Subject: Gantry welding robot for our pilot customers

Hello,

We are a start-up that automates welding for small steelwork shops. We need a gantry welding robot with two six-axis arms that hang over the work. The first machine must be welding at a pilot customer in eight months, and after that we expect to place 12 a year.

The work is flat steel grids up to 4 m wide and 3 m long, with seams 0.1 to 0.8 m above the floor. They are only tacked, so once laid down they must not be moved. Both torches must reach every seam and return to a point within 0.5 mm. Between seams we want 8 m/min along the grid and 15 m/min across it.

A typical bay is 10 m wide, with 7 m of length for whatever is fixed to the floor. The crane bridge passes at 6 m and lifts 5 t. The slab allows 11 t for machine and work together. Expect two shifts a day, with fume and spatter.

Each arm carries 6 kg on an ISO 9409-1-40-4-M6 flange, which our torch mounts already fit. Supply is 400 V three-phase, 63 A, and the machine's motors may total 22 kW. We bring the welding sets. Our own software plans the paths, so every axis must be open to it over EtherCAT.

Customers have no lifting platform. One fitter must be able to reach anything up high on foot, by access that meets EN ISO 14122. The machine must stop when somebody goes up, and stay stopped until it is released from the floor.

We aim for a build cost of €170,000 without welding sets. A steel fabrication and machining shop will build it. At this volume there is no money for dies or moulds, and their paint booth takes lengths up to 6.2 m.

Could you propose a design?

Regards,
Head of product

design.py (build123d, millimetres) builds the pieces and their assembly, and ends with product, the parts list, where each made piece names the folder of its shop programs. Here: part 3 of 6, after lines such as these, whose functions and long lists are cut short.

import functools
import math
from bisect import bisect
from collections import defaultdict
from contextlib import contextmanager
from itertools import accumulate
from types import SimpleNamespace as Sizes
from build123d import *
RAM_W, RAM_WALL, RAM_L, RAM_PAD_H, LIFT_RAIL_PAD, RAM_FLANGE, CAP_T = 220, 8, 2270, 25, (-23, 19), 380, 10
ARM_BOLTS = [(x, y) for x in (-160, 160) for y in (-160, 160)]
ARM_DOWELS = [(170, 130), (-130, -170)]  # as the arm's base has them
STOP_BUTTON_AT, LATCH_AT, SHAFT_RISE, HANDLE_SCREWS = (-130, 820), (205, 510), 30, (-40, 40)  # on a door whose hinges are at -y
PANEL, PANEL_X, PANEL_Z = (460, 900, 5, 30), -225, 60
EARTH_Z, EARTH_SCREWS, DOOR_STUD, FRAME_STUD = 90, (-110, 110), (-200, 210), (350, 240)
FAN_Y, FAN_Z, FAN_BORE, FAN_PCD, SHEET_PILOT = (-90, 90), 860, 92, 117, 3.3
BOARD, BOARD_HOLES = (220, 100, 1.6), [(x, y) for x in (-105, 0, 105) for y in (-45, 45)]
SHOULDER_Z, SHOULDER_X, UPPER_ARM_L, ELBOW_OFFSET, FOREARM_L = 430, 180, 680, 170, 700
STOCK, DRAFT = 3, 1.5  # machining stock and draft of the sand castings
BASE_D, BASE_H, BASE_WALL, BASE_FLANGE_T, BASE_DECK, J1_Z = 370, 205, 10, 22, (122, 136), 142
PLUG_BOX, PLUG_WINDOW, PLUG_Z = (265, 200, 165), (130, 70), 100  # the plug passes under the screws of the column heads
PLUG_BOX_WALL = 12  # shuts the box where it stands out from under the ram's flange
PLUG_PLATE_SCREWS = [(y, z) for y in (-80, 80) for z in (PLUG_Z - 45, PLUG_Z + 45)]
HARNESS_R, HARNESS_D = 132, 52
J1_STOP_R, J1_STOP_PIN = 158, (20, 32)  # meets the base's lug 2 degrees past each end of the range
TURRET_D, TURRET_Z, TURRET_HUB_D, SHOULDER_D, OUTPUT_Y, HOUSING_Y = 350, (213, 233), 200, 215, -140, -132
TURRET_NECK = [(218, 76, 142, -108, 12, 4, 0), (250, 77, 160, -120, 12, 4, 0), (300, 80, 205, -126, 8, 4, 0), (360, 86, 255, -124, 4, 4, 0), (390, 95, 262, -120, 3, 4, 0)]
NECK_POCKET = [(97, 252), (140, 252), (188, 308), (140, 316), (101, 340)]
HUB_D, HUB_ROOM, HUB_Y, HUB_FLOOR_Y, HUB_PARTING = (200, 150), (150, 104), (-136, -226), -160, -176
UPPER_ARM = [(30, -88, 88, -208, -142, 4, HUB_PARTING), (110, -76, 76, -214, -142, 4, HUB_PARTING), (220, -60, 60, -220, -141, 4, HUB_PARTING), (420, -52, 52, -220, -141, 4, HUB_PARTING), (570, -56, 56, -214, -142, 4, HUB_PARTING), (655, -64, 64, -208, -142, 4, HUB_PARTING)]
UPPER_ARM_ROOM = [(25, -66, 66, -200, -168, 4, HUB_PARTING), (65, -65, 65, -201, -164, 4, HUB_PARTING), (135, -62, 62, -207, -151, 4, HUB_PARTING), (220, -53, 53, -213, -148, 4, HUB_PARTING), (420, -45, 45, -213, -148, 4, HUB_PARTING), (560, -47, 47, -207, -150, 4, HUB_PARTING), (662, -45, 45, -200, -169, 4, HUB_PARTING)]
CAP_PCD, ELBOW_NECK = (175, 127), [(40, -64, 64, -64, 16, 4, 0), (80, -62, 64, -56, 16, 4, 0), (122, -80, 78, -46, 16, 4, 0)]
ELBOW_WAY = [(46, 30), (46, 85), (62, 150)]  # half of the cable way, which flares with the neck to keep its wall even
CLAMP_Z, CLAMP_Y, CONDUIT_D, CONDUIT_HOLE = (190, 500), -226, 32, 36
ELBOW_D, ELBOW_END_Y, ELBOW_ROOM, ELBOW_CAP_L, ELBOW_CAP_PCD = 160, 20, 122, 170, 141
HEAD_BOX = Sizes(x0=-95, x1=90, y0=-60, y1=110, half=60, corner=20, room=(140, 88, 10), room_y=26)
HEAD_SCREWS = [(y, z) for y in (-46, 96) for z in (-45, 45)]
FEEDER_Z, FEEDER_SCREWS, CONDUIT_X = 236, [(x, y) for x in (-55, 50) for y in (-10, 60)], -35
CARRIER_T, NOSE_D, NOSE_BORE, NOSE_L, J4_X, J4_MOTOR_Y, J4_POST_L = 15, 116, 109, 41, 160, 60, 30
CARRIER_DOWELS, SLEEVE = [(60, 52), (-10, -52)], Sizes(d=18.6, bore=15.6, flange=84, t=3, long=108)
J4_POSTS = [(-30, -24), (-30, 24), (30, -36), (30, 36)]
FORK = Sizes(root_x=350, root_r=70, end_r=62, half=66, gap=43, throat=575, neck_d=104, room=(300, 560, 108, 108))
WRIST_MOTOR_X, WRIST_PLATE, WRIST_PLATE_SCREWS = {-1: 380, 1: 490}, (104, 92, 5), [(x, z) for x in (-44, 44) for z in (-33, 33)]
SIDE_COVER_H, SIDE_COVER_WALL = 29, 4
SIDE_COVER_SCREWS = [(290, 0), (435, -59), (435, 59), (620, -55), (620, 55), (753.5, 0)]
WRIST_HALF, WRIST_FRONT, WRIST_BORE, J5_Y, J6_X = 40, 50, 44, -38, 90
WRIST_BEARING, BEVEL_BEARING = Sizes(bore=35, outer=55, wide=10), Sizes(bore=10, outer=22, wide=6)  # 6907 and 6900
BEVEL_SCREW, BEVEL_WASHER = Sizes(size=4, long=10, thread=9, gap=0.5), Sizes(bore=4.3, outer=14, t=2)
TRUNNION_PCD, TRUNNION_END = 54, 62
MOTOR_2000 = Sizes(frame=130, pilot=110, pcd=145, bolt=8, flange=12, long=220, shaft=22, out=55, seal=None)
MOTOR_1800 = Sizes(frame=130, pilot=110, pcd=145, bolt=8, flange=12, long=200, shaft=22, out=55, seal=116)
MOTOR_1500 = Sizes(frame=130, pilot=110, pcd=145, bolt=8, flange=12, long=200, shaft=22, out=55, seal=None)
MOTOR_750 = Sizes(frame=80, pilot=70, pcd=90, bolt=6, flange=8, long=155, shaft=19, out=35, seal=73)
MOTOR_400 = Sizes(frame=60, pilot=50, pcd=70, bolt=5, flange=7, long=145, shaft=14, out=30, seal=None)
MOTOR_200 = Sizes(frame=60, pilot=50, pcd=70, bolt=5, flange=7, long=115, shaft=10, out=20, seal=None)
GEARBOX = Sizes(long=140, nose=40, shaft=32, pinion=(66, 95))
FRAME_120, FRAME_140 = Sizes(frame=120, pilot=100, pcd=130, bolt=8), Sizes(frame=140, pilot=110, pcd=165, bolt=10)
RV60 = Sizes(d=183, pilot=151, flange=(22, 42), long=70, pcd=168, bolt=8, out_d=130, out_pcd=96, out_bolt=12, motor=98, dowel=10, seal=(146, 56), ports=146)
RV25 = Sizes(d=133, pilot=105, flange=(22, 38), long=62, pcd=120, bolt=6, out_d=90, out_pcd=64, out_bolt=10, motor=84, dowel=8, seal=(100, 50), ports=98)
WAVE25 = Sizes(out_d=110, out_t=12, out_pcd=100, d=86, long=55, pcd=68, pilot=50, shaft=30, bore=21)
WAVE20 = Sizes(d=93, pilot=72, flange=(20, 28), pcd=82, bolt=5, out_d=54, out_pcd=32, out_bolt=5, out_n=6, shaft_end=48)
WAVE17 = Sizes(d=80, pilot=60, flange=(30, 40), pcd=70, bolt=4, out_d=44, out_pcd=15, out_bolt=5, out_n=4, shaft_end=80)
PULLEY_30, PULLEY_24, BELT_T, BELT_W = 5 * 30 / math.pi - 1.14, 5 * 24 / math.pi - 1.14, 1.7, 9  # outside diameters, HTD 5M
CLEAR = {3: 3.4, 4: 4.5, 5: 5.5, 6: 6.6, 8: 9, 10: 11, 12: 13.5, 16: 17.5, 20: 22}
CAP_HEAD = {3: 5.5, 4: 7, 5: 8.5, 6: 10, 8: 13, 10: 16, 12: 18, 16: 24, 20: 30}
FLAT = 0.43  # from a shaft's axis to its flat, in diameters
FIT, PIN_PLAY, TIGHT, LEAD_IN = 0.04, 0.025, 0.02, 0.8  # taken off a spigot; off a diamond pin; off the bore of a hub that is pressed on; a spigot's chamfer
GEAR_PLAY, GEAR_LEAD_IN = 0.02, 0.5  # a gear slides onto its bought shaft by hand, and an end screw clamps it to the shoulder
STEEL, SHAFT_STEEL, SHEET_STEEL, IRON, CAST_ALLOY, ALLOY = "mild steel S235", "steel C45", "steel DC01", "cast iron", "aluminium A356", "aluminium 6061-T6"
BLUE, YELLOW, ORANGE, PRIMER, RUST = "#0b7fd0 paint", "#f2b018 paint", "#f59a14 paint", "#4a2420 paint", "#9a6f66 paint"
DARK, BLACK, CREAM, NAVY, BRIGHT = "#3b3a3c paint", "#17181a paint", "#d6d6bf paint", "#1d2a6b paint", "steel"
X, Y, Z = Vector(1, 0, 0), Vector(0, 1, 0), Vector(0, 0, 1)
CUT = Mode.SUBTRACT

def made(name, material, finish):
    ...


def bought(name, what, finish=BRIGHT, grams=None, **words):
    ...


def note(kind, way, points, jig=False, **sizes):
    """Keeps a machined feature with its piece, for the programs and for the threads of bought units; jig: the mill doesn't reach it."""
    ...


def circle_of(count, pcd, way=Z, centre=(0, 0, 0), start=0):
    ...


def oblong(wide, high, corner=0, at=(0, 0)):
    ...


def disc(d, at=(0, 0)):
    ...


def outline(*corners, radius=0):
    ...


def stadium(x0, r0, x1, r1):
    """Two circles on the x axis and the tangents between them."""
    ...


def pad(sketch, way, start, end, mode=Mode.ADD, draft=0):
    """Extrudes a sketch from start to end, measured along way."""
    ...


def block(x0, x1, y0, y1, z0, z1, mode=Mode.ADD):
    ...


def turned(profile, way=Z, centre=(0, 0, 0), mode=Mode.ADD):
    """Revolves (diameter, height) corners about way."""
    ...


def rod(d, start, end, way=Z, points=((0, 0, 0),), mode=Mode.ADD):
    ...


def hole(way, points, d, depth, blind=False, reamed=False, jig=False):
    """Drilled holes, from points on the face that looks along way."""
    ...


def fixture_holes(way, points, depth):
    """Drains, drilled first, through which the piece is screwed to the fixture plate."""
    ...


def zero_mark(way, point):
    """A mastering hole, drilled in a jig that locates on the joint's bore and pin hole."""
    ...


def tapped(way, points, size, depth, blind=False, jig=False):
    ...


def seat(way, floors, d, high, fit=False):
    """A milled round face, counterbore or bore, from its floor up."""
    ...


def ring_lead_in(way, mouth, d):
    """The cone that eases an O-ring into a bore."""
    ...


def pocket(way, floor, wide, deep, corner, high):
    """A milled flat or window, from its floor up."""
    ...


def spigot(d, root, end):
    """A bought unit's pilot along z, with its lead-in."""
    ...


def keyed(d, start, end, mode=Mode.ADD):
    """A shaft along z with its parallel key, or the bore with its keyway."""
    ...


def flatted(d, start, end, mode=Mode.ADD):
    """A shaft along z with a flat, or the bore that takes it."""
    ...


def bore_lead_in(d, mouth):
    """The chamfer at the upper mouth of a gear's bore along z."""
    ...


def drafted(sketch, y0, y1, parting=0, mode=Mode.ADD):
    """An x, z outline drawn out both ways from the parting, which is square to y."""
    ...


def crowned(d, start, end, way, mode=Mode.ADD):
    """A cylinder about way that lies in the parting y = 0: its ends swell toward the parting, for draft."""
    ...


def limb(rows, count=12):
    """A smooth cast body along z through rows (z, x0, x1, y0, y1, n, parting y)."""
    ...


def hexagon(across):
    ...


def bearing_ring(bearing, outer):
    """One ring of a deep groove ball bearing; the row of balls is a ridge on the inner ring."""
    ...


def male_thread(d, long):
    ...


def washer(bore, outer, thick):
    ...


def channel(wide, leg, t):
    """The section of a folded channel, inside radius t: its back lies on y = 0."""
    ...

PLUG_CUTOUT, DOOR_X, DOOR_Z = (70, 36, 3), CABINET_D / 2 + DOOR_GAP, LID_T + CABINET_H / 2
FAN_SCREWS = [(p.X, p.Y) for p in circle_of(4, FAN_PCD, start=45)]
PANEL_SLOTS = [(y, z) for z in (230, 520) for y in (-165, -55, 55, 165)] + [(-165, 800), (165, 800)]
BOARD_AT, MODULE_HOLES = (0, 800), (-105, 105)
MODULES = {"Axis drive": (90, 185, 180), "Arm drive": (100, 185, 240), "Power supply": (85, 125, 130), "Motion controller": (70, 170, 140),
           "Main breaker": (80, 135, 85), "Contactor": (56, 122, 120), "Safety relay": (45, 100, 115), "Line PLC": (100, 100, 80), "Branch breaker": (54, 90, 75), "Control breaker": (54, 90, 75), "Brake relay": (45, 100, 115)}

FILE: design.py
@made("Cabinet panel", STEEL, CREAM)
def make_cabinet_panel():
    wide, high, t, leg = PANEL
    with BuildPart() as part:
        pad(Rot(0, 0, 90) * channel(wide, leg, t), Z, PANEL_Z, PANEL_Z + high)
        tapped(X, [(0, y, z + dz) for y, z in PANEL_SLOTS for dz in MODULE_HOLES] + [(0, y, EARTH_Z) for y in EARTH_SCREWS], 5, t)
        tapped(X, [(0, BOARD_AT[0] + y, BOARD_AT[1] + z) for y, z in BOARD_HOLES], 3, t)
    return part.part


def module(wide, high, deep, fins=0, shaft=False):
    """A unit for the panel: its back plate on x = 0, terminals in front; a breaker's shaft reaches the door."""
    with BuildPart() as part:
        pad(oblong(30, 2 * MODULE_HOLES[1] + 20, 3), X, 0, 3)
        pad(oblong(wide, high, 3), X, 0, deep)
        block(deep, deep + 14, -12, 12, 10 - high / 2, high / 2 - 10)
        for k in range(fins):
            block(8 + 10 * k, 13 + 10 * k, wide / 2 - 20, wide / 2, -high / 2, high / 2, CUT)
        if shaft:
            pad(oblong(8, 8, 0, (0, SHAFT_RISE)), X, deep, DOOR_X - 1 - PANEL_X)
        hole(X, [(3, 0, z) for z in MODULE_HOLES], CLEAR[5], 3)
    return part.part


@bought("Axis drive", "servo drive 400 V 2 kW, 18 A peak, EtherCAT, safe torque off, built-in braking resistor", "#2b2d31 plastic", 2600)
def make_axis_drive():
    return module(*MODULES["Axis drive"], 5)

@bought("Arm drive", "three-axis servo drive 400 V 4.5 kW, 18 A peak an axis, EtherCAT, safe torque off, built-in braking resistor", "#2b2d31 plastic", 4200)
def make_arm_drive():
    return module(*MODULES["Arm drive"], 7)


@bought("Power supply", "power supply 400 V to 24 V 20 A", "aluminium", 1500)
def make_power_supply():
    return module(*MODULES["Power supply"], 3)


@bought("Motion controller", "motion controller for twelve axes, 24 V 30 W, with gantry coupling and arc interface", "#55585e plastic", 1400)
def make_motion_controller():
    return module(*MODULES["Motion controller"])


@bought("Main breaker", "main switch and circuit breaker, three poles, 400 V 63 A, with extension shaft", "#d8dade plastic", 1300)
def make_main_breaker():
    return module(*MODULES["Main breaker"], shaft=True)


@bought("Branch breaker", "circuit breaker, three poles, 400 V 32 A, with extension shaft", "#d8dade plastic", 600)
def make_branch_breaker():
    return module(*MODULES["Branch breaker"], shaft=True)


@bought("Control breaker", "circuit breaker, three poles, 400 V 10 A", "#d8dade plastic", 360)
def make_control_breaker():
    return module(*MODULES["Control breaker"])


@bought("Earth bar", "earth terminal bar, 240 long, for 16 mm2", "brass", 380)
def make_earth_bar():
    with BuildPart() as part:
        pad(oblong(240, 20), X, 0, 10)
        hole(X, [(10, y, 0) for y in EARTH_SCREWS], CLEAR[5], 10)
    return part.part


@bought("Earth stud", "weld stud M6 x 16 for earthing, with its nut and tag", "copper", 9, material=STEEL)
def make_earth_stud():
    with BuildPart() as part:
        turned([(0, 0), (12, 0), (12, 9), (6, 9), (6, 16), (0, 16)])
    return part.part


@bought("Cabinet fan", "round exhaust fan 24 V 6 W, 90 m3/h, with finger guard", "#2b2d31 plastic", 220)
def make_cabinet_fan():
    with BuildPart() as part:
        turned([(FAN_BORE, 0), (130, 0), (130, 4), (104, 4), (104, 24), (FAN_BORE, 24)])
        rod(40, 2, 24)
        for turn in (0, 90):
            pad(Rot(0, 0, turn) * oblong(FAN_BORE + 4, 6), Z, 20, 24)
        for d in (54, 72):
            turned([(d, 21), (d + 4, 21), (d + 4, 24), (d, 24)])
        hole(Z, [(x, y, 4) for x, y in FAN_SCREWS], CLEAR[4], 4)
    return part.part


@bought("Contactor", "contactor, three poles, 400 V 65 A, coil 24 V", "#d8dade plastic", 950)
def make_contactor():
    return module(*MODULES["Contactor"])


@bought("Safety relay", "dual-channel safety relay 24 V, with monitored reset and contactor feedback", "#f2b018 plastic", 250)
def make_safety_relay():
    return module(*MODULES["Safety relay"])


@bought("Brake relay", "safety contact block, two force-guided relays in series, three paths of 24 V 10 A, coils 24 V", "#f2b018 plastic", 280)
def make_brake_relay():  # a stop takes the supply off the brakes, the feeder and the welding set's enable
    return module(*MODULES["Brake relay"])


@bought("Line PLC", "cell PLC 24 V 20 W with EtherCAT", "#55585e plastic", 700)
def make_line_plc():
    return module(*MODULES["Line PLC"])


@bought("Board spacer", "hexagon spacer M3 x 12, male and female", "brass", 3, threads=[{"male": True, "d": 3, "pitch": 0.5, "from": [0, 0, 0], "to": [0, 0, -5]}])
def make_board_spacer():
    return spacer(3, 5.5, 12, 5)


def spacer(size, across, long, stud):
    with BuildPart() as part:
        pad(hexagon(across), Z, 0, long)
        rod(size, -stud, 0)
        tapped(Z, [(0, 0, long)], size, 2.4 * size, blind=True)
    return part.part


@made("Brake board", "FR4", "green plastic")
def make_brake_board():  # switches the holding brakes of one cabinet's motors, ten at most
    with BuildPart() as part:
        pad(oblong(*BOARD[:2]), Z, 0, BOARD[2])
        rod(3.2, 0, BOARD[2], Z, [(x, y, 0) for x, y in BOARD_HOLES], CUT)
    return part.part


GRID, GRID_AT = (2600, 1800, 160), (210, 280)


@bought("Workpiece", "tacked steel grid, the work to be welded", "#5a3426 paint", 420000, prop=True)
def make_workpiece():
    wide, deep, high = GRID
    with BuildPart() as part:
        block(-wide / 2, wide / 2, -deep / 2, deep / 2, 90, 90 + high)
        for x in range(4):
            for y in range(4):
                pad(oblong(wide / 4 - 50, deep / 4 - 50, 0, ((x - 1.5) * (wide - 50) / 4, (y - 1.5) * (deep - 50) / 4)), Z, 90, 90 + high, CUT)
        rod(50, 0, 90, Z, [(x * (wide / 2 - 25), y * (deep / 2 - 25), 0) for x in (-1, 0, 1) for y in (-1, 1)])
    return part.part


# ======== Bought drives; z points from the driven side toward the motor

def socket_tip(m):
    """The angled socket for the one cable that carries power, brake and encoder."""
    return Vector(m.frame * 0.7, 0, m.long * 0.7)


def motor_case(m):
    side, cut, stack = m.frame / 2, math.ceil(m.frame - (m.pcd - CAP_HEAD[m.bolt] - 2) / math.sqrt(2)), m.long * 0.8
    corner = [(side, side - cut), (side - cut, side)]
    with BuildPart() as part:
        pad(oblong(m.frame, m.frame, m.frame / 8), Z, 0, m.flange)
        spigot(m.pilot, 0, -3)
        if m.seal:
            turned([(m.seal, 0), (m.seal + 5.4, 0), (m.seal + 5.4, 1.5), (m.seal, 1.5)], mode=CUT)
        pad(outline(*[tuple(Vector(*p).rotate(Axis.Z, 90 * k))[:2] for k in range(4) for p in corner]), Z, m.flange, stack)
        rod(m.frame * 0.86, stack, m.long)  # encoder
        rod(m.frame * 0.26, 0, socket_tip(m).X, X, [Z * socket_tip(m).Z])
        turned(rotor_profile(m, 0.06, 1), mode=CUT)
        hole(Z, circle_of(4, m.pcd, Z, (0, 0, m.flange), 45), CLEAR[m.bolt], m.flange)
    return part.part


def rotor_profile(m, play=0, gap=0):
    core, d = m.frame * 0.55 + gap, m.shaft + play
    return [(0, -4), (d, -4), (d, m.long * 0.14 - play), (core, m.long * 0.14 - play), (core, m.long * 0.56 + play), (d, m.long * 0.56 + play), (d, m.long * 0.85 + play), (0, m.long * 0.85 + play)]


def motor_rotor(m):
    with BuildPart() as part:
        turned(rotor_profile(m))
        rod(m.shaft, -6, -4)
        (keyed if m.shaft > 15 else flatted)(m.shaft, -m.out, -6)
    return part.part


def servo(watts, rated, rpm, brake):
    return f"AC servo motor 400 V {watts} W, {rated} N m at {rpm} rpm, with shaft seal, absolute encoder, 24 V brake {brake} N m and one-cable socket"


@bought("Gantry motor", servo(2000, 9.5, 2000, 12), BLACK, 8200)
def make_gantry_motor():
    return motor_case(MOTOR_2000)


@bought("Gantry motor rotor", servo(2000, 9.5, 2000, 12), grams=2800)
def make_gantry_motor_rotor():
    return motor_rotor(MOTOR_2000)


@bought("Travel motor", servo(1500, 7.2, 2000, 12), BLACK, 7000)
def make_travel_motor():
    return motor_case(MOTOR_1500)


@bought("Travel motor rotor", servo(1500, 7.2, 2000, 12), grams=2300)
def make_travel_motor_rotor():
    return motor_rotor(MOTOR_1500)


@bought("Large motor", servo(1800, 5.7, 3000, 12), BLACK, 6400)
def make_large_motor():
    return motor_case(MOTOR_1800)


@bought("Large motor rotor", servo(1800, 5.7, 3000, 12), grams=2200)
def make_large_motor_rotor():
    return motor_rotor(MOTOR_1800)


@bought("Elbow motor", servo(750, 2.4, 3000, 3.2), BLACK, 2500)
def make_elbow_motor():
    return motor_case(MOTOR_750)


@bought("Elbow motor rotor", servo(750, 2.4, 3000, 3.2), grams=800)
def make_elbow_motor_rotor():
    return motor_rotor(MOTOR_750)


@bought("Roll motor", servo(400, 1.27, 3000, 1.5), BLACK, 1300)
def make_roll_motor():
    return motor_case(MOTOR_400)


@bought("Roll motor rotor", servo(400, 1.27, 3000, 1.5), grams=400)
def make_roll_motor_rotor():
    return motor_rotor(MOTOR_400)


@bought("Wrist motor", servo(200, 0.64, 3000, 1.3), BLACK, 1000)
def make_wrist_motor():
    return motor_case(MOTOR_200)


@bought("Wrist motor rotor", servo(200, 0.64, 3000, 1.3), grams=300)
def make_wrist_motor_rotor():
    return motor_rotor(MOTOR_200)


SUN_D, PILOT_D = 24, 8


def gearbox_output_profile(play=0):
    end = -GEARBOX.nose - 2
    return [(0, end), (45 + play, end), (45 + play, 20 - play), (85 + play, 20 - play), (85 + play, 70 + play), (0, 70 + play)]


def gearbox_input_profile(play=0):
    g = GEARBOX
    return [(0, 71), (40 + play, 71), (40 + play, 100 - play), (52 + play, 100 - play), (52 + play, 115 + play), (40 + play, 115 + play), (40 + play, g.long - 7 + 70 * play), (0, g.long - 7 + 70 * play)]


def gearbox_case(g):
    m, long = MOTOR_2000, GEARBOX.long
    with BuildPart() as part:
        pad(oblong(g.frame, g.frame, 12), Z, 0, 24)
        spigot(g.pilot, 0, -GEARBOX.nose)  # holds the outer bearing, close to the pinion
        rod(g.frame - 4, 24, long - 24)
        pad(oblong(m.frame, m.frame, 16), Z, long - 24, long)
        turned(gearbox_output_profile(0.06), mode=CUT)
        turned(gearbox_input_profile(0.06), mode=CUT)
        rod(40, 70, 71, mode=CUT)
        rod(m.pilot, long - 4, long, mode=CUT)
        tapped(-Z, circle_of(4, g.pcd, Z, start=45), g.bolt, 16, blind=True)
        tapped(Z, circle_of(4, m.pcd, Z, (0, 0, long), 45), 8, 16, blind=True)
    return part.part


def gearbox_output():
    with BuildPart() as part:
        turned(gearbox_output_profile())
        rod(SUN_D + 0.06, 50, 70, mode=CUT)
        rod(40, -GEARBOX.pinion[0], -GEARBOX.nose - 2)
        keyed(GEARBOX.shaft, 1 - GEARBOX.pinion[1], -GEARBOX.pinion[0])
        tapped(-Z, [(0, 0, 1 - GEARBOX.pinion[1])], 10, 20, blind=True)
    return part.part


def gearbox_input():
    with BuildPart() as part:
        turned(gearbox_input_profile())
        rod(SUN_D, 50.1, 71)
        keyed(MOTOR_2000.shaft + 0.02, GEARBOX.long - MOTOR_2000.out - 2, GEARBOX.long, CUT)
    return part.part


SLOW_BOX = "planetary gearbox, frame 140, 40:1, 600 N m, taper roller bearings for 18 kN at the pinion, with keyed input bore"
FAST_BOX = "planetary gearbox, frame 120, 20:1, 320 N m, taper roller bearings for 9 kN at the pinion, with keyed input bore"


@bought("Slow gearbox", SLOW_BOX, "#6d7075 paint", 11000)
def make_slow_gearbox():
    return gearbox_case(FRAME_140)


@bought("Slow gearbox output", SLOW_BOX, grams=2900)
def make_slow_gearbox_output():
    return gearbox_output()


@bought("Slow gearbox input", SLOW_BOX, grams=600)
def make_slow_gearbox_input():
    return gearbox_input()


@bought("Fast gearbox", FAST_BOX, BLACK, 5600)
def make_fast_gearbox():
    return gearbox_case(FRAME_120)


@bought("Fast gearbox output", FAST_BOX, grams=2900)
def make_fast_gearbox_output():
    return gearbox_output()


@bought("Fast gearbox input", FAST_BOX, grams=600)
def make_fast_gearbox_input():
    return gearbox_input()


def carrier_profile(d, long, bore=0, play=0, start=0):
    d += play
    lead = [(d, start)] if play else [(d - 2 * LEAD_IN, start), (d, start + LEAD_IN)]
    return [(bore, start), *lead, (d, long * 0.3 - play), (d + 8, long * 0.3 - play), (d + 8, long * 0.75 + play), (d, long * 0.75 + play), (d, long + play), (bore, long + play)]


def cycloid_case(r):
    (low, high), (groove, z) = r.flange, r.seal
    with BuildPart() as part:
        turned([(0, 6), (r.pilot - FIT, 6), (r.pilot - FIT, low), (r.d, low), (r.d, high), (0, high)])
        spigot(r.pilot, high, r.long)
        turned([(groove, z - 2), (r.pilot, z - 2), (r.pilot, z + 2), (groove, z + 2)], mode=CUT)
        turned(carrier_profile(r.out_d - FIT, r.long, play=0.06), mode=CUT)
        hole(-Z, circle_of(12, r.pcd, Z, (0, 0, low), 15), CLEAR[r.bolt], high - low)
    return part.part


def clocking_pin(r, way, centre=(0, 0, 0)):
    """Between two of a reducer's six output screws."""
    return circle_of(1, r.out_pcd, way, centre, 90)


def cycloid_output(r, m):
    with BuildPart() as part:
        turned(carrier_profile(r.out_d - FIT, r.long))
        rod(m.shaft + 14.06, 30, r.long, mode=CUT)
        rod(m.shaft + 22.06, 37.94, 46.06, mode=CUT)
        tapped(-Z, circle_of(6, r.out_pcd), r.out_bolt, 2 * r.out_bolt, blind=True)
        hole(-Z, clocking_pin(r, Z), r.dowel, 21, blind=True, reamed=True)
    return part.part


def cycloid_input(r, m):
    with BuildPart() as part:
        rod(m.shaft + 14, 30.1, r.motor - 7)
        rod(m.shaft + 22, 38, 46)  # its pilot bearing
        keyed(m.shaft + 0.02, r.motor - m.out - 2, r.motor, CUT)
    return part.part


LARGE_RV = "cycloidal reducer, size RV-60N, 121:1, 600 N m, with angular contact main bearings, lip seal and keyed input gear"
SMALL_RV = "cycloidal reducer, size RV-25N, 108:1, 245 N m, with angular contact main bearings, lip seal and keyed input gear"


@bought("Large reducer", LARGE_RV, "blackened steel", 3100)
def make_large_reducer():
    return cycloid_case(RV60)


@bought("Large reducer output", LARGE_RV, grams=5400)
def make_large_reducer_output():
    return cycloid_output(RV60, MOTOR_1800)


@bought("Large reducer input", LARGE_RV, grams=400)
def make_large_reducer_input():
    return cycloid_input(RV60, MOTOR_1800)


@bought("Elbow reducer", SMALL_RV, "blackened steel", 1400)
def make_elbow_reducer():
    return cycloid_case(RV25)


@bought("Elbow reducer output", SMALL_RV, grams=2200)
def make_elbow_reducer_output():
    return cycloid_output(RV25, MOTOR_750)


@bought("Elbow reducer input", SMALL_RV, grams=200)
def make_elbow_reducer_input():
    return cycloid_input(RV25, MOTOR_750)


def o_ring(bore, cord):
    with BuildPart() as part:
        Torus((bore + cord) / 2, cord / 2)
    return part.part


# The grease chamber of J1 to J3 is closed by the reducer's lip seal, a ring on its case, a ring under the motor and the motor's shaft seal
@bought("Large case ring", "ORING 146x3", "black rubber")
def make_large_case_ring():
    return o_ring(RV60.seal[0], 3)


@bought("Elbow case ring", "ORING 100x3", "black rubber")
def make_elbow_case_ring():
    return o_ring(RV25.seal[0], 3)


@bought("Large motor ring", "ORING 116x2", "black rubber")
def make_large_motor_ring():
    return o_ring(MOTOR_1800.seal, 2)


@bought("Elbow motor ring", "ORING 73x2", "black rubber")
def make_elbow_motor_ring():
    return o_ring(MOTOR_750.seal, 2)


@bought("Grease nipple", "grease nipple DIN 71412 A, M6 x 1", "zinc steel", 3, threads=male_thread(6, 5.5))
def make_grease_nipple():
    with BuildPart() as part:
        turned([(0, -5.5), (6, -5.5), (6, 3), (4.5, 4), (4.5, 6), (6.5, 8), (4, 10.5), (0, 10.5)])
        pad(hexagon(7), Z, 0, 3)
    return part.part


@bought("Drain plug", "screw plug M6 x 1 with bonded seal", "zinc steel", 4, threads=male_thread(6, 7))
def make_drain_plug():
    with BuildPart() as part:
        turned([(0, -7), (6, -7), (6, 0), (10, 0), (10, 4), (0, 4)])
        pad(hexagon(4), Z, 1, 4, CUT)
    return part.part


@bought("Swivel stop", "stop pin 20 x 32, steel with a polyurethane sleeve, M12 stud", "black plastic", 75, material=STEEL, threads=male_thread(12, 14))
def make_swivel_stop():
    d, long = J1_STOP_PIN
    with BuildPart() as part:
        turned([(0, -14), (12, -14), (12, 0), (d, 0), (d, long), (0, long)])
        pad(hexagon(8), Z, long - 6, long, CUT)
    return part.part


ROLL_WAVE = "strain wave reducer size 25, 50:1, hollow shaft, with crossed roller bearing"
PITCH_WAVE = "strain wave reducer size 20, 80:1, with crossed roller bearing"
FLANGE_WAVE = "strain wave reducer size 17, 50:1, with crossed roller bearing"
J4_PULLEY_Z, PULLEY_W = 78, 14


def hollow_generator_profile(play=0):
    w = WAVE25
    return [(w.bore, 2), (w.shaft + play, 2), (w.shaft + play, 41), (58 + play, 41), (58 + play, 50 + play), (w.shaft + 4 + play, 50 + play), (w.shaft + 4 + play, J4_PULLEY_Z), (w.bore, J4_PULLEY_Z)]


@bought("Roll reducer", ROLL_WAVE, "blackened steel", 650)
def make_roll_reducer():
    w = WAVE25
    with BuildPart() as part:
        rod(w.d, w.out_t + 0.3, w.long)
        spigot(w.pilot, w.long, w.long + 4)
        turned(carrier_profile(66, 40, play=0.06), mode=CUT)
        turned(hollow_generator_profile(0.06), mode=CUT)
        rod(58, 40, 41, mode=CUT)
        rod(w.bore, 0, w.long + 4, mode=CUT)
        tapped(Z, circle_of(6, w.pcd, Z, (0, 0, w.long)), 5, 9, blind=True)
    return part.part


@bought("Roll reducer output", ROLL_WAVE, ORANGE, 600)
def make_roll_reducer_output():
    w = WAVE25
    with BuildPart() as part:
        spigot(w.out_d, w.out_t, 0)
        turned(carrier_profile(66, 40))
        rod(w.shaft + 0.06, 0, 40, mode=CUT)
        hole(Z, circle_of(8, w.out_pcd, Z, (0, 0, w.out_t), 22.5), CLEAR[4], w.out_t)
    return part.part


@bought("Roll reducer input", ROLL_WAVE, grams=250)
def make_roll_reducer_input():
    with BuildPart() as part:
        turned(hollow_generator_profile())
        flatted(WAVE25.shaft, J4_PULLEY_Z, J4_PULLEY_Z + PULLEY_W)
        rod(WAVE25.bore, 0, J4_PULLEY_Z + PULLEY_W, mode=CUT)
    return part.part


def generator_profile(w, play=0):
    low = w.flange[1] - 9
    return [(0, low), (w.out_d * 0.75 + play, low), (w.out_d * 0.75 + play, low + 6 + play), (14 + play, low + 6 + play), (14 + play, w.shaft_end - 13), (0, w.shaft_end - 13)]


def wave_case(w, back_pilot=0):
    low, high = w.flange
    with BuildPart() as part:
        rod(w.d, low, high)
        spigot(w.pilot, low, 4)
        if back_pilot:
            spigot(back_pilot, high, high + 4)
        turned(carrier_profile(w.out_d - FIT, high - 10, play=0.06), mode=CUT)
        turned(generator_profile(w, 0.06), mode=CUT)
        rod(w.out_d * 0.75, high - 10, high - 9, mode=CUT)
        hole(Z, circle_of(6, w.pcd, Z, (0, 0, high), 30), CLEAR[w.bolt], high - low)
    return part.part


def wave_output(w):
    with BuildPart() as part:
        turned(carrier_profile(w.out_d - FIT, w.flange[1] - 10))
        rod(PILOT_D + 0.06, w.flange[1] - 16, w.flange[1], mode=CUT)
        tapped(-Z, circle_of(w.out_n, w.out_pcd), w.out_bolt, 10, blind=True)
    return part.part


def wave_input(w):
    with BuildPart() as part:
        turned(generator_profile(w))
        rod(PILOT_D, w.flange[1] - 15.9, w.flange[1] - 9)
        flatted(MOTOR_200.shaft, w.shaft_end - 13, w.shaft_end)
    return part.part


@bought("Pitch reducer", PITCH_WAVE, "blackened steel", 450)
def make_pitch_reducer():
    return wave_case(WAVE20)


@bought("Pitch reducer output", PITCH_WAVE, grams=320)
def make_pitch_reducer_output():
    return wave_output(WAVE20)


@bought("Pitch reducer input", PITCH_WAVE, grams=100)
def make_pitch_reducer_input():
    return wave_input(WAVE20)


@bought("Flange reducer", FLANGE_WAVE, grams=370)
def make_flange_reducer():
    return wave_case(WAVE17, WRIST_BORE)


@bought("Flange reducer output", FLANGE_WAVE, grams=230)
def make_flange_reducer_output():
    return wave_output(WAVE17)


@bought("Flange reducer input", FLANGE_WAVE, grams=80)
def make_flange_reducer_input():  # its tapped end stops short of the bevel gear's face, so that the washer bears on the gear
    end = WAVE17.shaft_end - BEVEL_SCREW.gap
    with BuildPart() as part:
        add(wave_input(WAVE17))
        rod(MOTOR_200.shaft, end, WAVE17.shaft_end, mode=CUT)
        tapped(Z, [(0, 0, end)], BEVEL_SCREW.size, BEVEL_SCREW.thread, blind=True)
    return part.part


def pulley(teeth, outer, bore):
    with BuildPart() as part:
        rod(outer + 6, 0, PULLEY_W)
        turned([(outer, 1.5), (outer + 8, 1.5), (outer + 8, PULLEY_W - 1.5), (outer, PULLEY_W - 1.5)], mode=CUT)
        rod(3, 1.5, PULLEY_W - 1.5, Z, circle_of(teeth, outer - 1.2), CUT)
        flatted(bore + 0.03, 0, PULLEY_W, CUT)
        tapped(X, [(outer / 2, 0, PULLEY_W / 2)], 4, outer / 2 - FLAT * bore)
    return part.part


@bought("Hollow shaft pulley", "toothed pulley HTD 5M, 30 teeth, bore 30", "aluminium", 35)
def make_hollow_shaft_pulley():
    return pulley(30, PULLEY_30, WAVE25.shaft)


@bought("Roll motor pulley", "toothed pulley HTD 5M, 30 teeth, bore 14", "aluminium", 55)
def make_roll_motor_pulley():
    return pulley(30, PULLEY_30, MOTOR_400.shaft)


@bought("Wrist pulley", "toothed pulley HTD 5M, 24 teeth, bore 10", "aluminium", 35)
def make_wrist_pulley():
    return pulley(24, PULLEY_24, MOTOR_200.shaft)


def belt(centres, outer):  # drawn without its teeth
    with BuildPart() as part:
        low = (PULLEY_W - BELT_W) / 2
        pad(stadium(0, outer / 2 + BELT_T, centres, outer / 2 + BELT_T), Z, low, low + BELT_W)
        pad(stadium(0, outer / 2, centres, outer / 2), Z, low, low + BELT_W, CUT)
    return part.part


@bought("Roll belt", "toothed belt HTD 270-5M-9", "black rubber", 10)
def make_roll_belt():
    return belt(J4_MOTOR_Y, PULLEY_30)


@bought("Pitch belt", "toothed belt HTD 760-5M-9", "black rubber", 28)
def make_pitch_belt():
    return belt(FOREARM_L - WRIST_MOTOR_X[-1], PULLEY_24)


@bought("Flange belt", "toothed belt HTD 540-5M-9", "black rubber", 20)
def make_flange_belt():
    return belt(FOREARM_L - WRIST_MOTOR_X[1], PULLEY_24)


BEVEL_SET = "spiral bevel gearbox set, module 1.5, 20 and 20 teeth, lapped"
BEVEL_CONE = [(0, 10), (19.8, 10), (29.8, 15), (24, 19), (14, 19)]  # drawn at the pitch cone, from its apex
WRIST_PULLEY_Y, BEVEL_BEARING_Y = 73, (32, TRUNNION_END - BEVEL_BEARING.wide)


@bought("Bevel pinion", BEVEL_SET, grams=85)
def make_bevel_pinion():
    with BuildPart() as part:
        turned([*BEVEL_CONE, (14, BEVEL_BEARING_Y[0]), (BEVEL_BEARING.bore, BEVEL_BEARING_Y[0]), (BEVEL_BEARING.bore, WRIST_PULLEY_Y), (0, WRIST_PULLEY_Y)])
        flatted(BEVEL_BEARING.bore, WRIST_PULLEY_Y, WRIST_PULLEY_Y + PULLEY_W - 1)
    return part.part


@bought("Bevel gear", BEVEL_SET, grams=40)
def make_bevel_gear():
    with BuildPart() as part:
        turned([*BEVEL_CONE, (14, 23), (0, 23)])
        flatted(MOTOR_200.shaft + GEAR_PLAY, 10, 23, CUT)
        bore_lead_in(MOTOR_200.shaft + GEAR_PLAY, 23)
    return part.part


@bought("Bevel washer", "shaft end washer 4.3 x 14 x 2, hardened", "blackened steel", 2)
def make_bevel_washer():
    return washer(BEVEL_WASHER.bore, BEVEL_WASHER.outer, BEVEL_WASHER.t)


@bought("Bevel bearing outer", "ball bearing 6900-2Z", grams=6)
def make_bevel_bearing_outer():
    return bearing_ring(BEVEL_BEARING, True)


@bought("Bevel bearing inner", "ball bearing 6900-2Z", grams=4)
def make_bevel_bearing_inner():
    return bearing_ring(BEVEL_BEARING, False)


@bought("Wrist bearing outer", "ball bearing 6907-2RS", grams=45)
def make_wrist_bearing_outer():
    return bearing_ring(WRIST_BEARING, True)


@bought("Wrist bearing inner", "ball bearing 6907-2RS", grams=30)
def make_wrist_bearing_inner():
    return bearing_ring(WRIST_BEARING, False)


# ======== Arm castings: each as cast, with its core, and then machined

def skin_radius(d, from_parting):
    return round(d / 2 - abs(from_parting) * math.tan(math.radians(DRAFT)), 1)


def cored(outer, core):
    add(outer)
    add(core, mode=CUT)


def reducer_seat(r, m, way, output, start=0):
    """Seats for a cycloidal reducer whose output face lies at output, and for its motor, which lies toward way."""
    at = lambda z: Vector(output) + way * z
    seat(-way, [at(r.long + 2)], r.pilot, r.long + 2 - r.flange[1], fit=True)
    ring_lead_in(-way, at(r.flange[1]), r.pilot)
    seat(-way, [at(r.motor + 0.5)], m.pilot, r.motor - r.long - 1.5, fit=True)
    tapped(-way, circle_of(12, r.pcd, way, at(r.flange[1]), 15), r.bolt, 2 * r.bolt + 1, blind=True)
    tapped(way, circle_of(4, m.pcd, way, at(r.motor), 45), m.bolt, 2 * m.bolt + 2 * (m.bolt < 8), blind=True)
    tapped(way, circle_of(2, r.ports, way, at(r.motor), 90), 6, 9, blind=True, jig=True)  # grease in and out
    hole(way, circle_of(2, r.ports, way, at(r.motor), 90), 4, r.motor - r.long - 2, jig=True)


def reducer_core(r, m, skirt, well):
    """(diameter, z) of the core through such a seat; skirt and well: the bores round the reducer's flange and the motor."""
    return [(skirt - 2 * STOCK, r.flange[1] - STOCK), (r.pilot - 2 * STOCK, r.flange[1] - STOCK), (r.pilot - 2 * STOCK - 2, r.long + 2 - STOCK), (m.pilot - 2 * STOCK, r.long + 2 - STOCK), (m.pilot - 2 * STOCK - 2, r.motor + STOCK), (well - 2 * STOCK - 4, r.motor + STOCK)]


@functools.cache
def base_outer():
    reach, wide, high = PLUG_BOX
    with BuildPart() as part:
        pad(oblong(RAM_FLANGE, RAM_FLANGE, 25), Z, -STOCK, BASE_FLANGE_T, draft=DRAFT)
        pad(disc(BASE_D + 5), Z, -STOCK, BASE_H + STOCK, draft=DRAFT)
        pad(oblong(170, wide + 8, 15, (79 - reach, 0)), Z, -STOCK, high, draft=DRAFT)
        top = BASE_D - 2 * BASE_WALL - 6
        turned([(0, BASE_H + 10), (top, BASE_H + 10), (top - 4, BASE_DECK[1] + 4), (top - 12, BASE_DECK[1]), (168, BASE_DECK[1]), (160, J1_Z + 4 + STOCK), (0, J1_Z + 4 + STOCK)], mode=CUT)
        pad(oblong(26, 34, 5, (0, J1_STOP_R + 4)), Z, BASE_DECK[1] - 1, BASE_H + STOCK, draft=DRAFT)  # the lug that stops J1
    return part.part


@functools.cache
def base_core():
    reach, wide, high = PLUG_BOX
    with BuildPart() as roof_room:  # over the deck, the plug box's room follows the drum, so that the wall between them stays even
        pad(oblong(120, wide - 32, 8, (78 - reach, 0)), Z, BASE_DECK[0] - 1, high - 12, draft=DRAFT)
        pad(disc(BASE_D + 2), Z, high, BASE_DECK[0] - 2, CUT, DRAFT)
    with BuildPart() as part:
        low = BASE_D - 2 * BASE_WALL + 5
        turned([(0, -40), (low - 6, -40), (low, -STOCK), (low - 7, BASE_DECK[0] - 4), (low - 15, BASE_DECK[0]), (140, BASE_DECK[0]), (132, BASE_DECK[0] - 6), (0, BASE_DECK[0] - 6)])
        pad(oblong(130, wide - 24, 10, (79 - reach, 0)), Z, PLUG_BOX_WALL, BASE_DECK[0], draft=DRAFT)
        add(roof_room.part)
    return part.part


BASE_SCREW_Z = BASE_DECK[0] - 3


@made("Arm base", IRON, ORANGE)
def make_arm_base():
    reach, wide, high = PLUG_BOX
    with BuildPart() as part:
        cored(base_outer(), base_core())
        fixture_holes(Z, circle_of(4, 260, Z, (0, 0, BASE_DECK[1]), 45), BASE_DECK[1] - BASE_DECK[0])
        pocket(-Z, (-42, 0, 0), 500, 400, 0, STOCK)
        seat(-Z, [(0, 0, BASE_SCREW_Z)], 138, STOCK)
        hole(-Z, circle_of(6, RV60.out_pcd, Z, (0, 0, BASE_SCREW_Z)), CLEAR[RV60.out_bolt], J1_Z + 4 - BASE_SCREW_Z)
        hole(-Z, clocking_pin(RV60, Z, (0, 0, BASE_SCREW_Z)), RV60.dowel, J1_Z + 4 - BASE_SCREW_Z, reamed=True)
        hole(-Z, [(x, y, 0) for x, y in ARM_BOLTS], CLEAR[16], BASE_FLANGE_T)
        hole(-Z, [(x, y, 0) for x, y in ARM_DOWELS], 10, BASE_FLANGE_T, reamed=True)
        seat(Z, [(0, 0, BASE_H)], BASE_D + 10, STOCK)
        seat(Z, [(0, 0, J1_Z + 4)], 170, STOCK)
        seat(Z, [(0, 0, J1_Z)], RV60.out_d, 4, fit=True)
        seat(Z, [(-HARNESS_R, 0, BASE_DECK[0] - 1)], HARNESS_D, BASE_DECK[1] - BASE_DECK[0] + 1)
        seat(Z, [(x, y, BASE_FLANGE_T - 2) for x, y in ARM_BOLTS], 32, 2)
        pocket(-X, (-reach, 0, high / 2), wide + 20, high + 20, 0, 8)
        pocket(-X, (20 - reach, 0, PLUG_Z), *PLUG_WINDOW, 12, 20)
        tapped(-X, [(-reach, y, z) for y, z in PLUG_PLATE_SCREWS], 5, 9, blind=True)
        zero_mark(X, (skin_radius(BASE_D + 5, BASE_H - 10 + STOCK), 0, BASE_H - 10))
    return part.part


SHOULDER = Vector(SHOULDER_X, 0, SHOULDER_Z)
J2_SKIRT, J2_WELL, J1_STOP_AT = RV60.d + 4, 176, Vector(0, -J1_STOP_R, TURRET_Z[0] + 2)


@functools.cache
def turret_outer():
    with BuildPart() as part:
        crowned(TURRET_D, *TURRET_Z, Z)
        crowned(TURRET_HUB_D, J1_Z + RV60.flange[1] - 2, TURRET_Z[1] - 5, Z)
        crowned(176, TURRET_Z[0] + 5, J1_Z + RV60.motor + 2, Z)
        drafted(disc(SHOULDER_D, (SHOULDER_X, SHOULDER_Z)), HOUSING_Y - STOCK, 6)
        add(limb(TURRET_NECK))
    return part.part


@functools.cache
def turret_cores():
    r, m = RV60, MOTOR_1800
    with BuildPart() as swivel:
        turned([(0, 5), (r.pilot - 14, 5), (r.pilot - 2 * STOCK, 30), (r.pilot - 2 * STOCK - 2, r.long + 2 - STOCK), (m.pilot - 2 * STOCK, r.long + 2 - STOCK), (m.pilot - 10, r.motor + 35), (0, r.motor + 36)], Z, (0, 0, J1_Z))
    with BuildPart() as shoulder:
        turned([(0, -25), (J2_SKIRT - 12, -25), (J2_SKIRT - 2 * STOCK, 5), *reducer_core(r, m, J2_SKIRT - 2, J2_WELL), (J2_WELL - 2 * STOCK, 146), (J2_WELL - 12, 176), (0, 176)], Y, SHOULDER + Y * OUTPUT_Y)
    with BuildPart() as neck:
        drafted(outline(*NECK_POCKET, radius=8), HOUSING_Y + 28, 60)
    return swivel.part, shoulder.part, neck.part


@made("Turret", IRON, ORANGE)
def make_turret():
    r, m, output = RV60, MOTOR_1800, SHOULDER + Y * OUTPUT_Y
    with BuildPart() as part:
        cored(turret_outer(), turret_cores())
        fixture_holes(Z, [(x, y, TURRET_Z[1] + 3) for x, y in ((-100, -115), (-100, 115), (120, 90))], TURRET_Z[1] - TURRET_Z[0] + 6)
        seat(-Z, [(0, 0, J1_Z + r.flange[1])], TURRET_HUB_D + 6, 6)
        pocket(Z, (-15, 0, J1_Z + r.motor), 170, 184, 0, 6)
        reducer_seat(r, m, Z, (0, 0, J1_Z))
        seat(-Z, [(-HARNESS_R, 0, TURRET_Z[1] + 6)], HARNESS_D, TURRET_Z[1] - TURRET_Z[0] + 12)
        seat(Z, [(-HARNESS_R, 0, TURRET_Z[1])], HARNESS_D + 14, 6)
        seat(-Y, [SHOULDER + Y * HOUSING_Y], SHOULDER_D + 6, STOCK)
        seat(-Y, [output + Y * r.flange[1]], J2_SKIRT, OUTPUT_Y + r.flange[1] - HOUSING_Y)
        seat(Y, [output + Y * r.motor], J2_WELL, 12 - OUTPUT_Y - r.motor)
        reducer_seat(r, m, Y, output)
        seat(-Z, [J1_STOP_AT], J1_STOP_PIN[0] + 6, 5)
        tapped(-Z, [J1_STOP_AT], 12, TURRET_Z[1] - J1_STOP_AT.Z + 1)
        zero_mark(X, (TURRET_D / 2, 0, sum(TURRET_Z) / 2))
        zero_mark(X, SHOULDER + Vector(skin_radius(SHOULDER_D, HOUSING_Y + 10), HOUSING_Y + 10, 0))
    return part.part


HUBS = [(0, HUB_D[0], HUB_ROOM[0], CAP_PCD[0], RV60), (UPPER_ARM_L, HUB_D[1], HUB_ROOM[1], CAP_PCD[1], RV25)]


def cap_screws(z, pcd, y=HUB_Y[1]):
    return circle_of(4, pcd, -Y, (0, y, z), 0)[::2] + [Vector(0, y, z + math.copysign(pcd / 2, z - 1))]


@functools.cache
def upper_arm_outer():
    with BuildPart() as part:
        add(limb(UPPER_ARM, 16))
        for z, d, *_ in HUBS:
            drafted(disc(d, (0, z)), HUB_Y[1] - STOCK, HUB_Y[0] + STOCK, HUB_PARTING)
        for z in CLAMP_Z:
            pad(disc(40, (0, z)), -Y, 205, STOCK - CLAMP_Y, draft=5)
    return part.part


@functools.cache
def upper_arm_core():
    with BuildPart() as part:
        add(limb(UPPER_ARM_ROOM, 16))
        for z, _, room, *_ in HUBS:
            turned([(0, STOCK - HUB_FLOOR_Y), (room - 4, STOCK - HUB_FLOOR_Y), (room, STOCK - HUB_Y[1]), (room - 6, 40 - HUB_Y[1]), (0, 40 - HUB_Y[1])], -Y, (0, 0, z))
    return part.part

@made("Upper arm", CAST_ALLOY, ORANGE)
def make_upper_arm():
    with BuildPart() as part:
        cored(upper_arm_outer(), upper_arm_core())
        for z, d, room, pcd, r in HUBS:
            seat(Y, [(0, HUB_Y[0], z)], d + 6, STOCK)
            seat(Y, [(0, OUTPUT_Y, z)], r.out_d, HUB_Y[0] - OUTPUT_Y, fit=True)
            seat(-Y, [(0, HUB_Y[1], z)], d + 4, STOCK + 3)
            seat(-Y, [(0, HUB_FLOOR_Y, z)], room - 12, STOCK + 3)
            hole(-Y, circle_of(6, r.out_pcd, Y, (0, HUB_FLOOR_Y, z)), CLEAR[r.out_bolt], OUTPUT_Y - HUB_FLOOR_Y)
            hole(-Y, clocking_pin(r, Y, (0, HUB_FLOOR_Y, z)), r.dowel, OUTPUT_Y - HUB_FLOOR_Y, reamed=True)
            tapped(-Y, cap_screws(z, pcd), 4, 9, blind=True)
            zero_mark(X, (skin_radius(d, HUB_Y[0] - 10 - HUB_PARTING), HUB_Y[0] - 10, z))
        seat(-Y, [(0, CLAMP_Y, z) for z in CLAMP_Z], 44, STOCK)
        tapped(-Y, [(0, CLAMP_Y, z) for z in CLAMP_Z], 6, 20)
    return part.part


def hub_cap(d, pcd):
    with BuildPart() as part:
        pad(disc(d - 6), -Y, 0, 4)
        rod(CLEAR[4], 0, 4, -Y, cap_screws(0, pcd, 0), CUT)
    return part.part


@made("Shoulder cap", "aluminium 5052-H32", ORANGE)
def make_shoulder_cap():
    return hub_cap(HUB_D[0], CAP_PCD[0])


@made("Elbow cap", "aluminium 5052-H32", ORANGE)
def make_elbow_cap():
    return hub_cap(HUB_D[1], CAP_PCD[1])


@bought("Conduit clamp", "conduit holder for size 32 corrugated tube", "black plastic", 60)
def make_conduit_clamp():
    with BuildPart() as part:
        pad(oblong(54, 58, 14, (0, -29)), Z, -24, 24)
        rod(CONDUIT_D + 1, -24, 24, Z, [(0, -33, 0)], CUT)
        seat(-Y, [(0, -8, 0)], 12, 50)
        hole(-Y, [(0, -8, 0)], CLEAR[6], 8)
    return part.part


J3_SKIRT = RV25.d + 4


def head_bar(x0, x1, y0, y1, half, corner):
    """The elbow's head along x, or the room in it, drafted from the parting."""
    with BuildPart(mode=Mode.PRIVATE) as part:
        drafted(oblong(x1 - x0, 2 * half, 0, ((x0 + x1) / 2, ELBOW_OFFSET)), y0, y1)
        fillet([e for e in part.edges().filter_by(Axis.X) if abs(e.center().Y) > 1], corner)
    return part.part


@functools.cache
def elbow_outer():
    h = HEAD_BOX
    with BuildPart() as part:
        drafted(disc(ELBOW_D), HOUSING_Y - STOCK, ELBOW_END_Y + STOCK)
        add(head_bar(h.x0 - 5, h.x1 + 5, h.y0, h.y1, h.half + 1, h.corner))
        drafted(oblong(135, 24, 0, (-2, FEEDER_Z - 8)), -24, 74)
        add(limb(ELBOW_NECK, 8))
    return part.part


@functools.cache
def elbow_core():
    h, (wide, high, corner) = HEAD_BOX, HEAD_BOX.room
    with BuildPart() as part:
        add(head_bar(h.x0 - 45, h.x1 + 45, h.room_y - wide / 2, h.room_y + wide / 2, high / 2 + 1, corner))
        turned([(0, -25), (J3_SKIRT - 12, -25), (J3_SKIRT - 2 * STOCK, 5), *reducer_core(RV25, MOTOR_750, J3_SKIRT - 2, ELBOW_ROOM), (ELBOW_ROOM - 2 * STOCK, 163), (ELBOW_ROOM - 12, 193), (0, 193)], Y, Y * OUTPUT_Y)
        drafted(outline(*ELBOW_WAY, *[(-x, z) for x, z in ELBOW_WAY[::-1]], radius=14), -38, 2)
    return part.part


@made("Elbow housing", CAST_ALLOY, ORANGE)
def make_elbow_housing():
    h, r = HEAD_BOX, RV25
    with BuildPart() as part:
        cored(elbow_outer(), elbow_core())
        seat(-Y, [Y * HOUSING_Y], ELBOW_D + 4, STOCK)
        seat(-Y, [Y * (OUTPUT_Y + r.flange[1])], J3_SKIRT, OUTPUT_Y + r.flange[1] - HOUSING_Y)
        seat(Y, [Y * ELBOW_END_Y], ELBOW_D + 4, STOCK)
        seat(Y, [Y * (OUTPUT_Y + r.motor)], ELBOW_ROOM, ELBOW_END_Y - OUTPUT_Y - r.motor)
        reducer_seat(r, MOTOR_750, Y, Y * OUTPUT_Y)
        tapped(Y, circle_of(4, ELBOW_CAP_PCD, Y, Y * ELBOW_END_Y, 45), 4, 10, blind=True)
        seat(-Y, [(CONDUIT_X, h.y0 + 20, ELBOW_OFFSET)], CONDUIT_HOLE, 20)
        for way, x in ((X, h.x1), (-X, h.x0)):
            pocket(way, (x, (h.y0 + h.y1) / 2, ELBOW_OFFSET), h.y1 - h.y0 + 10, 2 * h.half + 10, 0, 6)
            tapped(way, [(x, y, ELBOW_OFFSET + z) for y, z in HEAD_SCREWS], 6, 14, blind=True)
        hole(X, [(h.x1, y, ELBOW_OFFSET + z) for y, z in CARRIER_DOWELS], 6, 14, blind=True, reamed=True)
        zero_mark(X, (skin_radius(ELBOW_D, HOUSING_Y + 10), HOUSING_Y + 10, 0))
        pocket(Z, (0, 25, FEEDER_Z), 150, 110, 0, 5)
        tapped(Z, [(x, y, FEEDER_Z) for x, y in FEEDER_SCREWS], 6, 13, blind=True)
    return part.part


@made("Motor cap", "PA12", ORANGE)
def make_motor_cap():
    d, wall, spots = ELBOW_D - 4, 3, circle_of(4, ELBOW_CAP_PCD, start=45)
    with BuildPart() as room:
        rod(d - 2 * wall, 0, ELBOW_CAP_L - wall)
        fillet(room.edges().group_by(Axis.Z)[-1], 14 - wall)
        rod(20, 0, ELBOW_CAP_L, Z, spots, CUT)
    with BuildPart() as part:
        rod(d, 0, ELBOW_CAP_L)
        fillet(part.edges().group_by(Axis.Z)[-1], 14)
        add(room.part, mode=CUT)
        rod(CLEAR[4], 0, 8, Z, spots, CUT)
        for k in range(4):
            pad(Rot(0, 0, 45 + 90 * k) * stadium(ELBOW_CAP_PCD / 2, 5.5, d / 2 + 5, 6), Z, 8, ELBOW_CAP_L, CUT)
    return part.part


def head_outline(inset=0):
    h = HEAD_BOX
    return oblong(h.y1 - h.y0 - 2 * inset, 2 * (h.half - inset), h.corner - inset, ((h.y0 + h.y1) / 2, 0))


@made("Head cover", "PA12", ORANGE)
def make_head_cover():
    deep, wall, spots = 36, 3, [(0, y, z) for y, z in HEAD_SCREWS]
    with BuildPart() as room:
        pad(head_outline(wall), X, wall - deep, 0)
        fillet(room.edges().group_by(Axis.X)[0], 12 - wall)
        rod(26, -deep, 0, X, spots, CUT)
    with BuildPart() as part:
        pad(head_outline(), X, -deep, 0)
        fillet(part.edges().group_by(Axis.X)[0], 12)
        add(room.part, mode=CUT)
        rod(CLEAR[6], -8, 0, X, spots, CUT)
        rod(13, -deep, -8, X, spots, CUT)
    return part.part


def profiled(sketch, way, start, end):
    """A milled outline, from its floor at start up to end."""
    pad(sketch, way, start, end)
    note("outline", way, [way * start], sketch=sketch, high=end - start)


@made("Roll carrier", ALLOY, ORANGE)
def make_roll_carrier():
    w = WAVE25
    with BuildPart() as part:
        profiled(disc(NOSE_D), X, CARRIER_T, CARRIER_T + NOSE_L)
        profiled(head_outline(), X, 0, CARRIER_T)
        seat(X, [(CARRIER_T, 0, 0)], NOSE_BORE, NOSE_L)
        seat(X, [(-0.5, 0, 0)], w.pilot, CARRIER_T + 0.5, fit=True)
        hole(-X, circle_of(6, w.pcd, X), CLEAR[5], CARRIER_T)
        hole(-X, [(0, y, z) for y, z in HEAD_SCREWS], CLEAR[6], CARRIER_T)
        hole(-X, [(0, y, z) for y, z in CARRIER_DOWELS], 6, 10, blind=True, reamed=True)
        tapped(-X, [(0, y, z) for y, z in J4_POSTS], 5, 10, blind=True)
        zero_mark(Z, (CARRIER_T + NOSE_L - 8, 0, NOSE_D / 2))
    return part.part


@made("Cable sleeve", "PA12", "black plastic")
def make_cable_sleeve():  # turns with the forearm, and keeps the wrist's cables off J4's fast input shaft
    s = SLEEVE
    with BuildPart() as part:
        turned([(s.bore + 4, -s.t), (s.flange, -s.t), (s.flange, 0), (s.d, 0), (s.d, s.long), (s.bore + 1, s.long), (s.bore, s.long - 2), (s.bore, 0)])
    return part.part


@bought("Motor post", "hexagon spacer M5 x 30, male and female, steel", "zinc steel", 14, threads=[{"male": True, "d": 5, "pitch": 0.8, "from": [0, 0, 0], "to": [0, 0, -8]}])
def make_motor_post():
    return spacer(5, 8, J4_POST_L, 8)


@made("Roll motor plate", STEEL, "zinc steel")
def make_roll_motor_plate():
    m = MOTOR_400
    with BuildPart() as part:
        pad(oblong(131, 84, 22, (26.5, 0)), X, 0, 5)
        rod(m.pilot + 0.3, 0, 5, X, [(0, J4_MOTOR_Y, 0)], CUT)
        rod(SLEEVE.d + 1.8, 0, 5, X, mode=CUT)
        hole(X, [(5, y, z) for y, z in J4_POSTS], 6.5, 5)  # oversize, to tension the belt
        tapped(X, circle_of(4, m.pcd, X, (5, J4_MOTOR_Y, 0), 45), m.bolt, 5)
    return part.part


@functools.cache
def forearm_outer():
    f = FORK
    with BuildPart() as part:
        crowned(NOSE_D, J4_X - 5, J4_X + 20, X)
        turned([(0, J4_X + 10), (f.neck_d + 4, J4_X + 10), (f.neck_d - 4, 232), (f.neck_d + 2, 236), (f.neck_d + 2, 262), (124, 305), (0, 305)], X)
        drafted(stadium(f.root_x, f.root_r, FOREARM_L, f.end_r), -f.half - STOCK, f.half + STOCK)
    return part.part


@functools.cache
def forearm_cores():
    f, (x0, x1, wide, high) = FORK, FORK.room
    with BuildPart() as room:
        drafted(oblong(x1 - x0 - 12, high, 22, ((x0 + x1) / 2 + 6, 0)), -wide / 2, wide / 2)
        turned([(0, J4_X - 51), (66, J4_X - 50), (70, J4_X - 10), (80, 230), (86, x0 + 30), (0, x0 + 30)], X)
        for side, x in WRIST_MOTOR_X.items():
            pad(oblong(72, 92, 12, (x, 0)), -Y, 0, -side * (f.half + 35), draft=DRAFT)
    with BuildPart() as gap:
        drafted(oblong(220, 200, 10, (f.throat + 110, 0)), -f.gap, f.gap)
        drafted(disc(WAVE20.pilot - 2 * STOCK + 2, (FOREARM_L, 0)), -f.half - 30, f.half + 30)
    return room.part, gap.part


def wrist_plate_screws(side, y):
    return [(WRIST_MOTOR_X[side] + x, side * y, z) for x, z in WRIST_PLATE_SCREWS]


@made("Forearm", CAST_ALLOY, ORANGE)
def make_forearm():
    f, w = FORK, WAVE20
    with BuildPart() as part:
        cored(forearm_outer(), forearm_cores())
        seat(-X, [(J4_X - 3, 0, 0)], NOSE_D + 6, 5)
        seat(-X, [(J4_X, 0, 0)], WAVE25.out_d, 3, fit=True)
        seat(-X, [(J4_X + SLEEVE.t + 0.2, 0, 0)], SLEEVE.flange + 0.4, SLEEVE.t + 0.2)
        tapped(-X, circle_of(8, WAVE25.out_pcd, X, (J4_X, 0, 0), 22.5), 4, 10, blind=True)
        for side in (-1, 1):
            way = Y * side
            pocket(way, (521, side * f.half, 0), 490, 146, 11, STOCK)
            seat(way, [(FOREARM_L, side * (f.gap - 1), 0)], w.pilot, f.half - f.gap + 1, fit=True)
            tapped(way, wrist_plate_screws(side, f.half), 5, 13)
            tapped(way, [(x, side * f.half, z) for x, z in SIDE_COVER_SCREWS], 4, 9, blind=True)
        seat(-Y, [(FOREARM_L, J5_Y - w.flange[0], 0)], w.d + 1, w.flange[1] - w.flange[0])
        tapped(-Y, circle_of(6, w.pcd, -Y, (FOREARM_L, J5_Y - w.flange[0], 0), 30), w.bolt, w.flange[0] - J5_Y - f.gap)
        tapped(Y, circle_of(4, w.pcd, Y, (FOREARM_L, f.half, 0), 45), 5, 11, blind=True)
        zero_mark(Z, (J4_X + 8, 0, NOSE_D / 2))
        zero_mark(Z, (FOREARM_L, f.half - 11, skin_radius(2 * f.end_r, f.half - 11)))
    return part.part


def cover_outline(inset=0):
    return stadium(FORK.root_x, FORK.root_r - 2 - inset, FOREARM_L, FORK.end_r - 2 - inset)


@functools.cache
def side_cover_outer():
    with BuildPart() as part:
        pad(cover_outline(), Z, -STOCK, SIDE_COVER_H, draft=DRAFT)
        fillet(part.edges().group_by(Axis.Z)[-1], 12)
    return part.part


@functools.cache
def side_cover_core():
    high, wall = SIDE_COVER_H, SIDE_COVER_WALL
    with BuildPart() as part:
        pad(cover_outline(wall), Z, -STOCK, high - wall, draft=DRAFT)
        fillet(part.edges().group_by(Axis.Z)[-1], 12 - wall)
        for x, y in SIDE_COVER_SCREWS:
            outward = 90 * math.copysign(1, y) if y else 180 * (x < FOREARM_L)
            pad(Pos(x, y) * Rot(0, 0, outward) * stadium(0, 6.5, 12, 10), Z, high, -STOCK, CUT, DRAFT)
        pad(cover_outline(wall + 11), Z, -STOCK, -30, draft=DRAFT)
    return part.part


COVER_SEAT_Z = 17


@made("Side cover", CAST_ALLOY, ORANGE)
def make_side_cover():
    with BuildPart() as part:
        cored(side_cover_outer(), side_cover_core())
        pocket(-Z, (521, 0, 0), 490, 146, 0, STOCK)
        seat(Z, [(x, y, COVER_SEAT_Z) for x, y in SIDE_COVER_SCREWS], 8.5, SIDE_COVER_H - COVER_SEAT_Z)
        hole(Z, [(x, y, COVER_SEAT_Z) for x, y in SIDE_COVER_SCREWS], CLEAR[4], COVER_SEAT_Z)
    return part.part


@made("Wrist motor plate", STEEL, "zinc steel")
def make_wrist_motor_plate():
    m, (wide, high, t) = MOTOR_200, WRIST_PLATE
    with BuildPart() as part:
        pad(oblong(wide, high, 8), Z, 0, t)
        rod(m.pilot + 0.3, 0, t, mode=CUT)
        hole(Z, [(x, y, t) for x, y in WRIST_PLATE_SCREWS], 6.5, t)  # oversize, to tension the belt
        tapped(Z, circle_of(4, m.pcd, Z, (0, 0, t), 45), m.bolt, t)
    return part.part


# ======== Wrist and torch; from the wrist body to the pulley spacer, the origin is the wrist's centre

@made("Wrist body", ALLOY, ORANGE)
def make_wrist_body():
    h = WRIST_HALF
    with BuildSketch(mode=Mode.PRIVATE) as side:
        Circle(h)
        Rectangle(WRIST_FRONT, 2 * h, align=(Align.MIN, Align.CENTER))
    with BuildPart() as part:
        profiled(side.sketch, Y, -h, h)
        seat(Y, [(0, J5_Y + 8, 0)], WRIST_BORE, h - J5_Y - 8, fit=True)
        tapped(Y, circle_of(4, TRUNNION_PCD, Y, (0, h, 0), 45), 4, 9, blind=True)
        seat(-Y, [(0, J5_Y, 0)], WAVE20.out_d, h + J5_Y, fit=True)
        hole(-Y, circle_of(WAVE20.out_n, WAVE20.out_pcd, -Y, (0, J5_Y, 0)), CLEAR[5], 8)
        seat(X, [(WRIST_FRONT - 6, 0, 0)], WRIST_BORE, 6, fit=True)
        seat(X, [(10, 0, 0)], 34, WRIST_FRONT - 16)
        tapped(X, circle_of(6, WAVE17.pcd, X, (WRIST_FRONT, 0, 0), 30), WAVE17.bolt, 11, blind=True)
        zero_mark(Z, (0, h - 10, h))
    return part.part


TRUNNION_FLANGE, WRIST_BEARING_Y = WRIST_HALF + 6, TRUNNION_END - WRIST_BEARING.wide


@made("Trunnion", SHAFT_STEEL, "blackened steel")
def make_trunnion():  # the bevel bearings' outer rings slide into H7 seats
    bore, (low, high), d, spigot = BEVEL_BEARING.outer, BEVEL_BEARING_Y, WRIST_BEARING.bore + 0.01, WRIST_BORE - FIT
    with BuildPart() as part:
        turned([(bore + 1, low), (spigot - 1, low), (spigot, low + 0.5), (spigot, WRIST_HALF), (64, WRIST_HALF), (64, TRUNNION_FLANGE), (40, TRUNNION_FLANGE), (40, WRIST_BEARING_Y), (d, WRIST_BEARING_Y), (d, TRUNNION_END - 0.5), (d - 1, TRUNNION_END),
                (bore + 1, TRUNNION_END), (bore, TRUNNION_END - 0.5), (bore, high), (19, high), (19, low + BEVEL_BEARING.wide), (bore, low + BEVEL_BEARING.wide), (bore, low + 0.5)])
        hole(-Z, circle_of(4, TRUNNION_PCD, Z, (0, 0, WRIST_HALF), 45), CLEAR[4], TRUNNION_FLANGE - WRIST_HALF)
    return part.part


@made("Bearing cap", ALLOY, "aluminium")
def make_bearing_cap():
    low, half, d = WRIST_BEARING_Y, FORK.half, WAVE20.pilot - FIT
    with BuildPart() as part:
        turned([(WRIST_BEARING.outer + 1, low), (d - 1, low), (d, low + 0.5), (d, half), (WAVE20.d, half), (WAVE20.d, half + 4), (50, half + 4), (50, TRUNNION_END + 0.3), (WRIST_BEARING.outer, TRUNNION_END + 0.3), (WRIST_BEARING.outer, low + 0.5)])
        hole(Z, circle_of(4, WAVE20.pcd, Z, (0, 0, half + 4), 45), CLEAR[5], 4)
    return part.part


@made("Pulley spacer", STEEL, "blackened steel")
def make_pulley_spacer():
    bore = BEVEL_BEARING.bore + 0.2
    with BuildPart() as part:
        turned([(bore, TRUNNION_END), (14, TRUNNION_END), (14, WRIST_PULLEY_Y), (bore, WRIST_PULLEY_Y)])
    return part.part
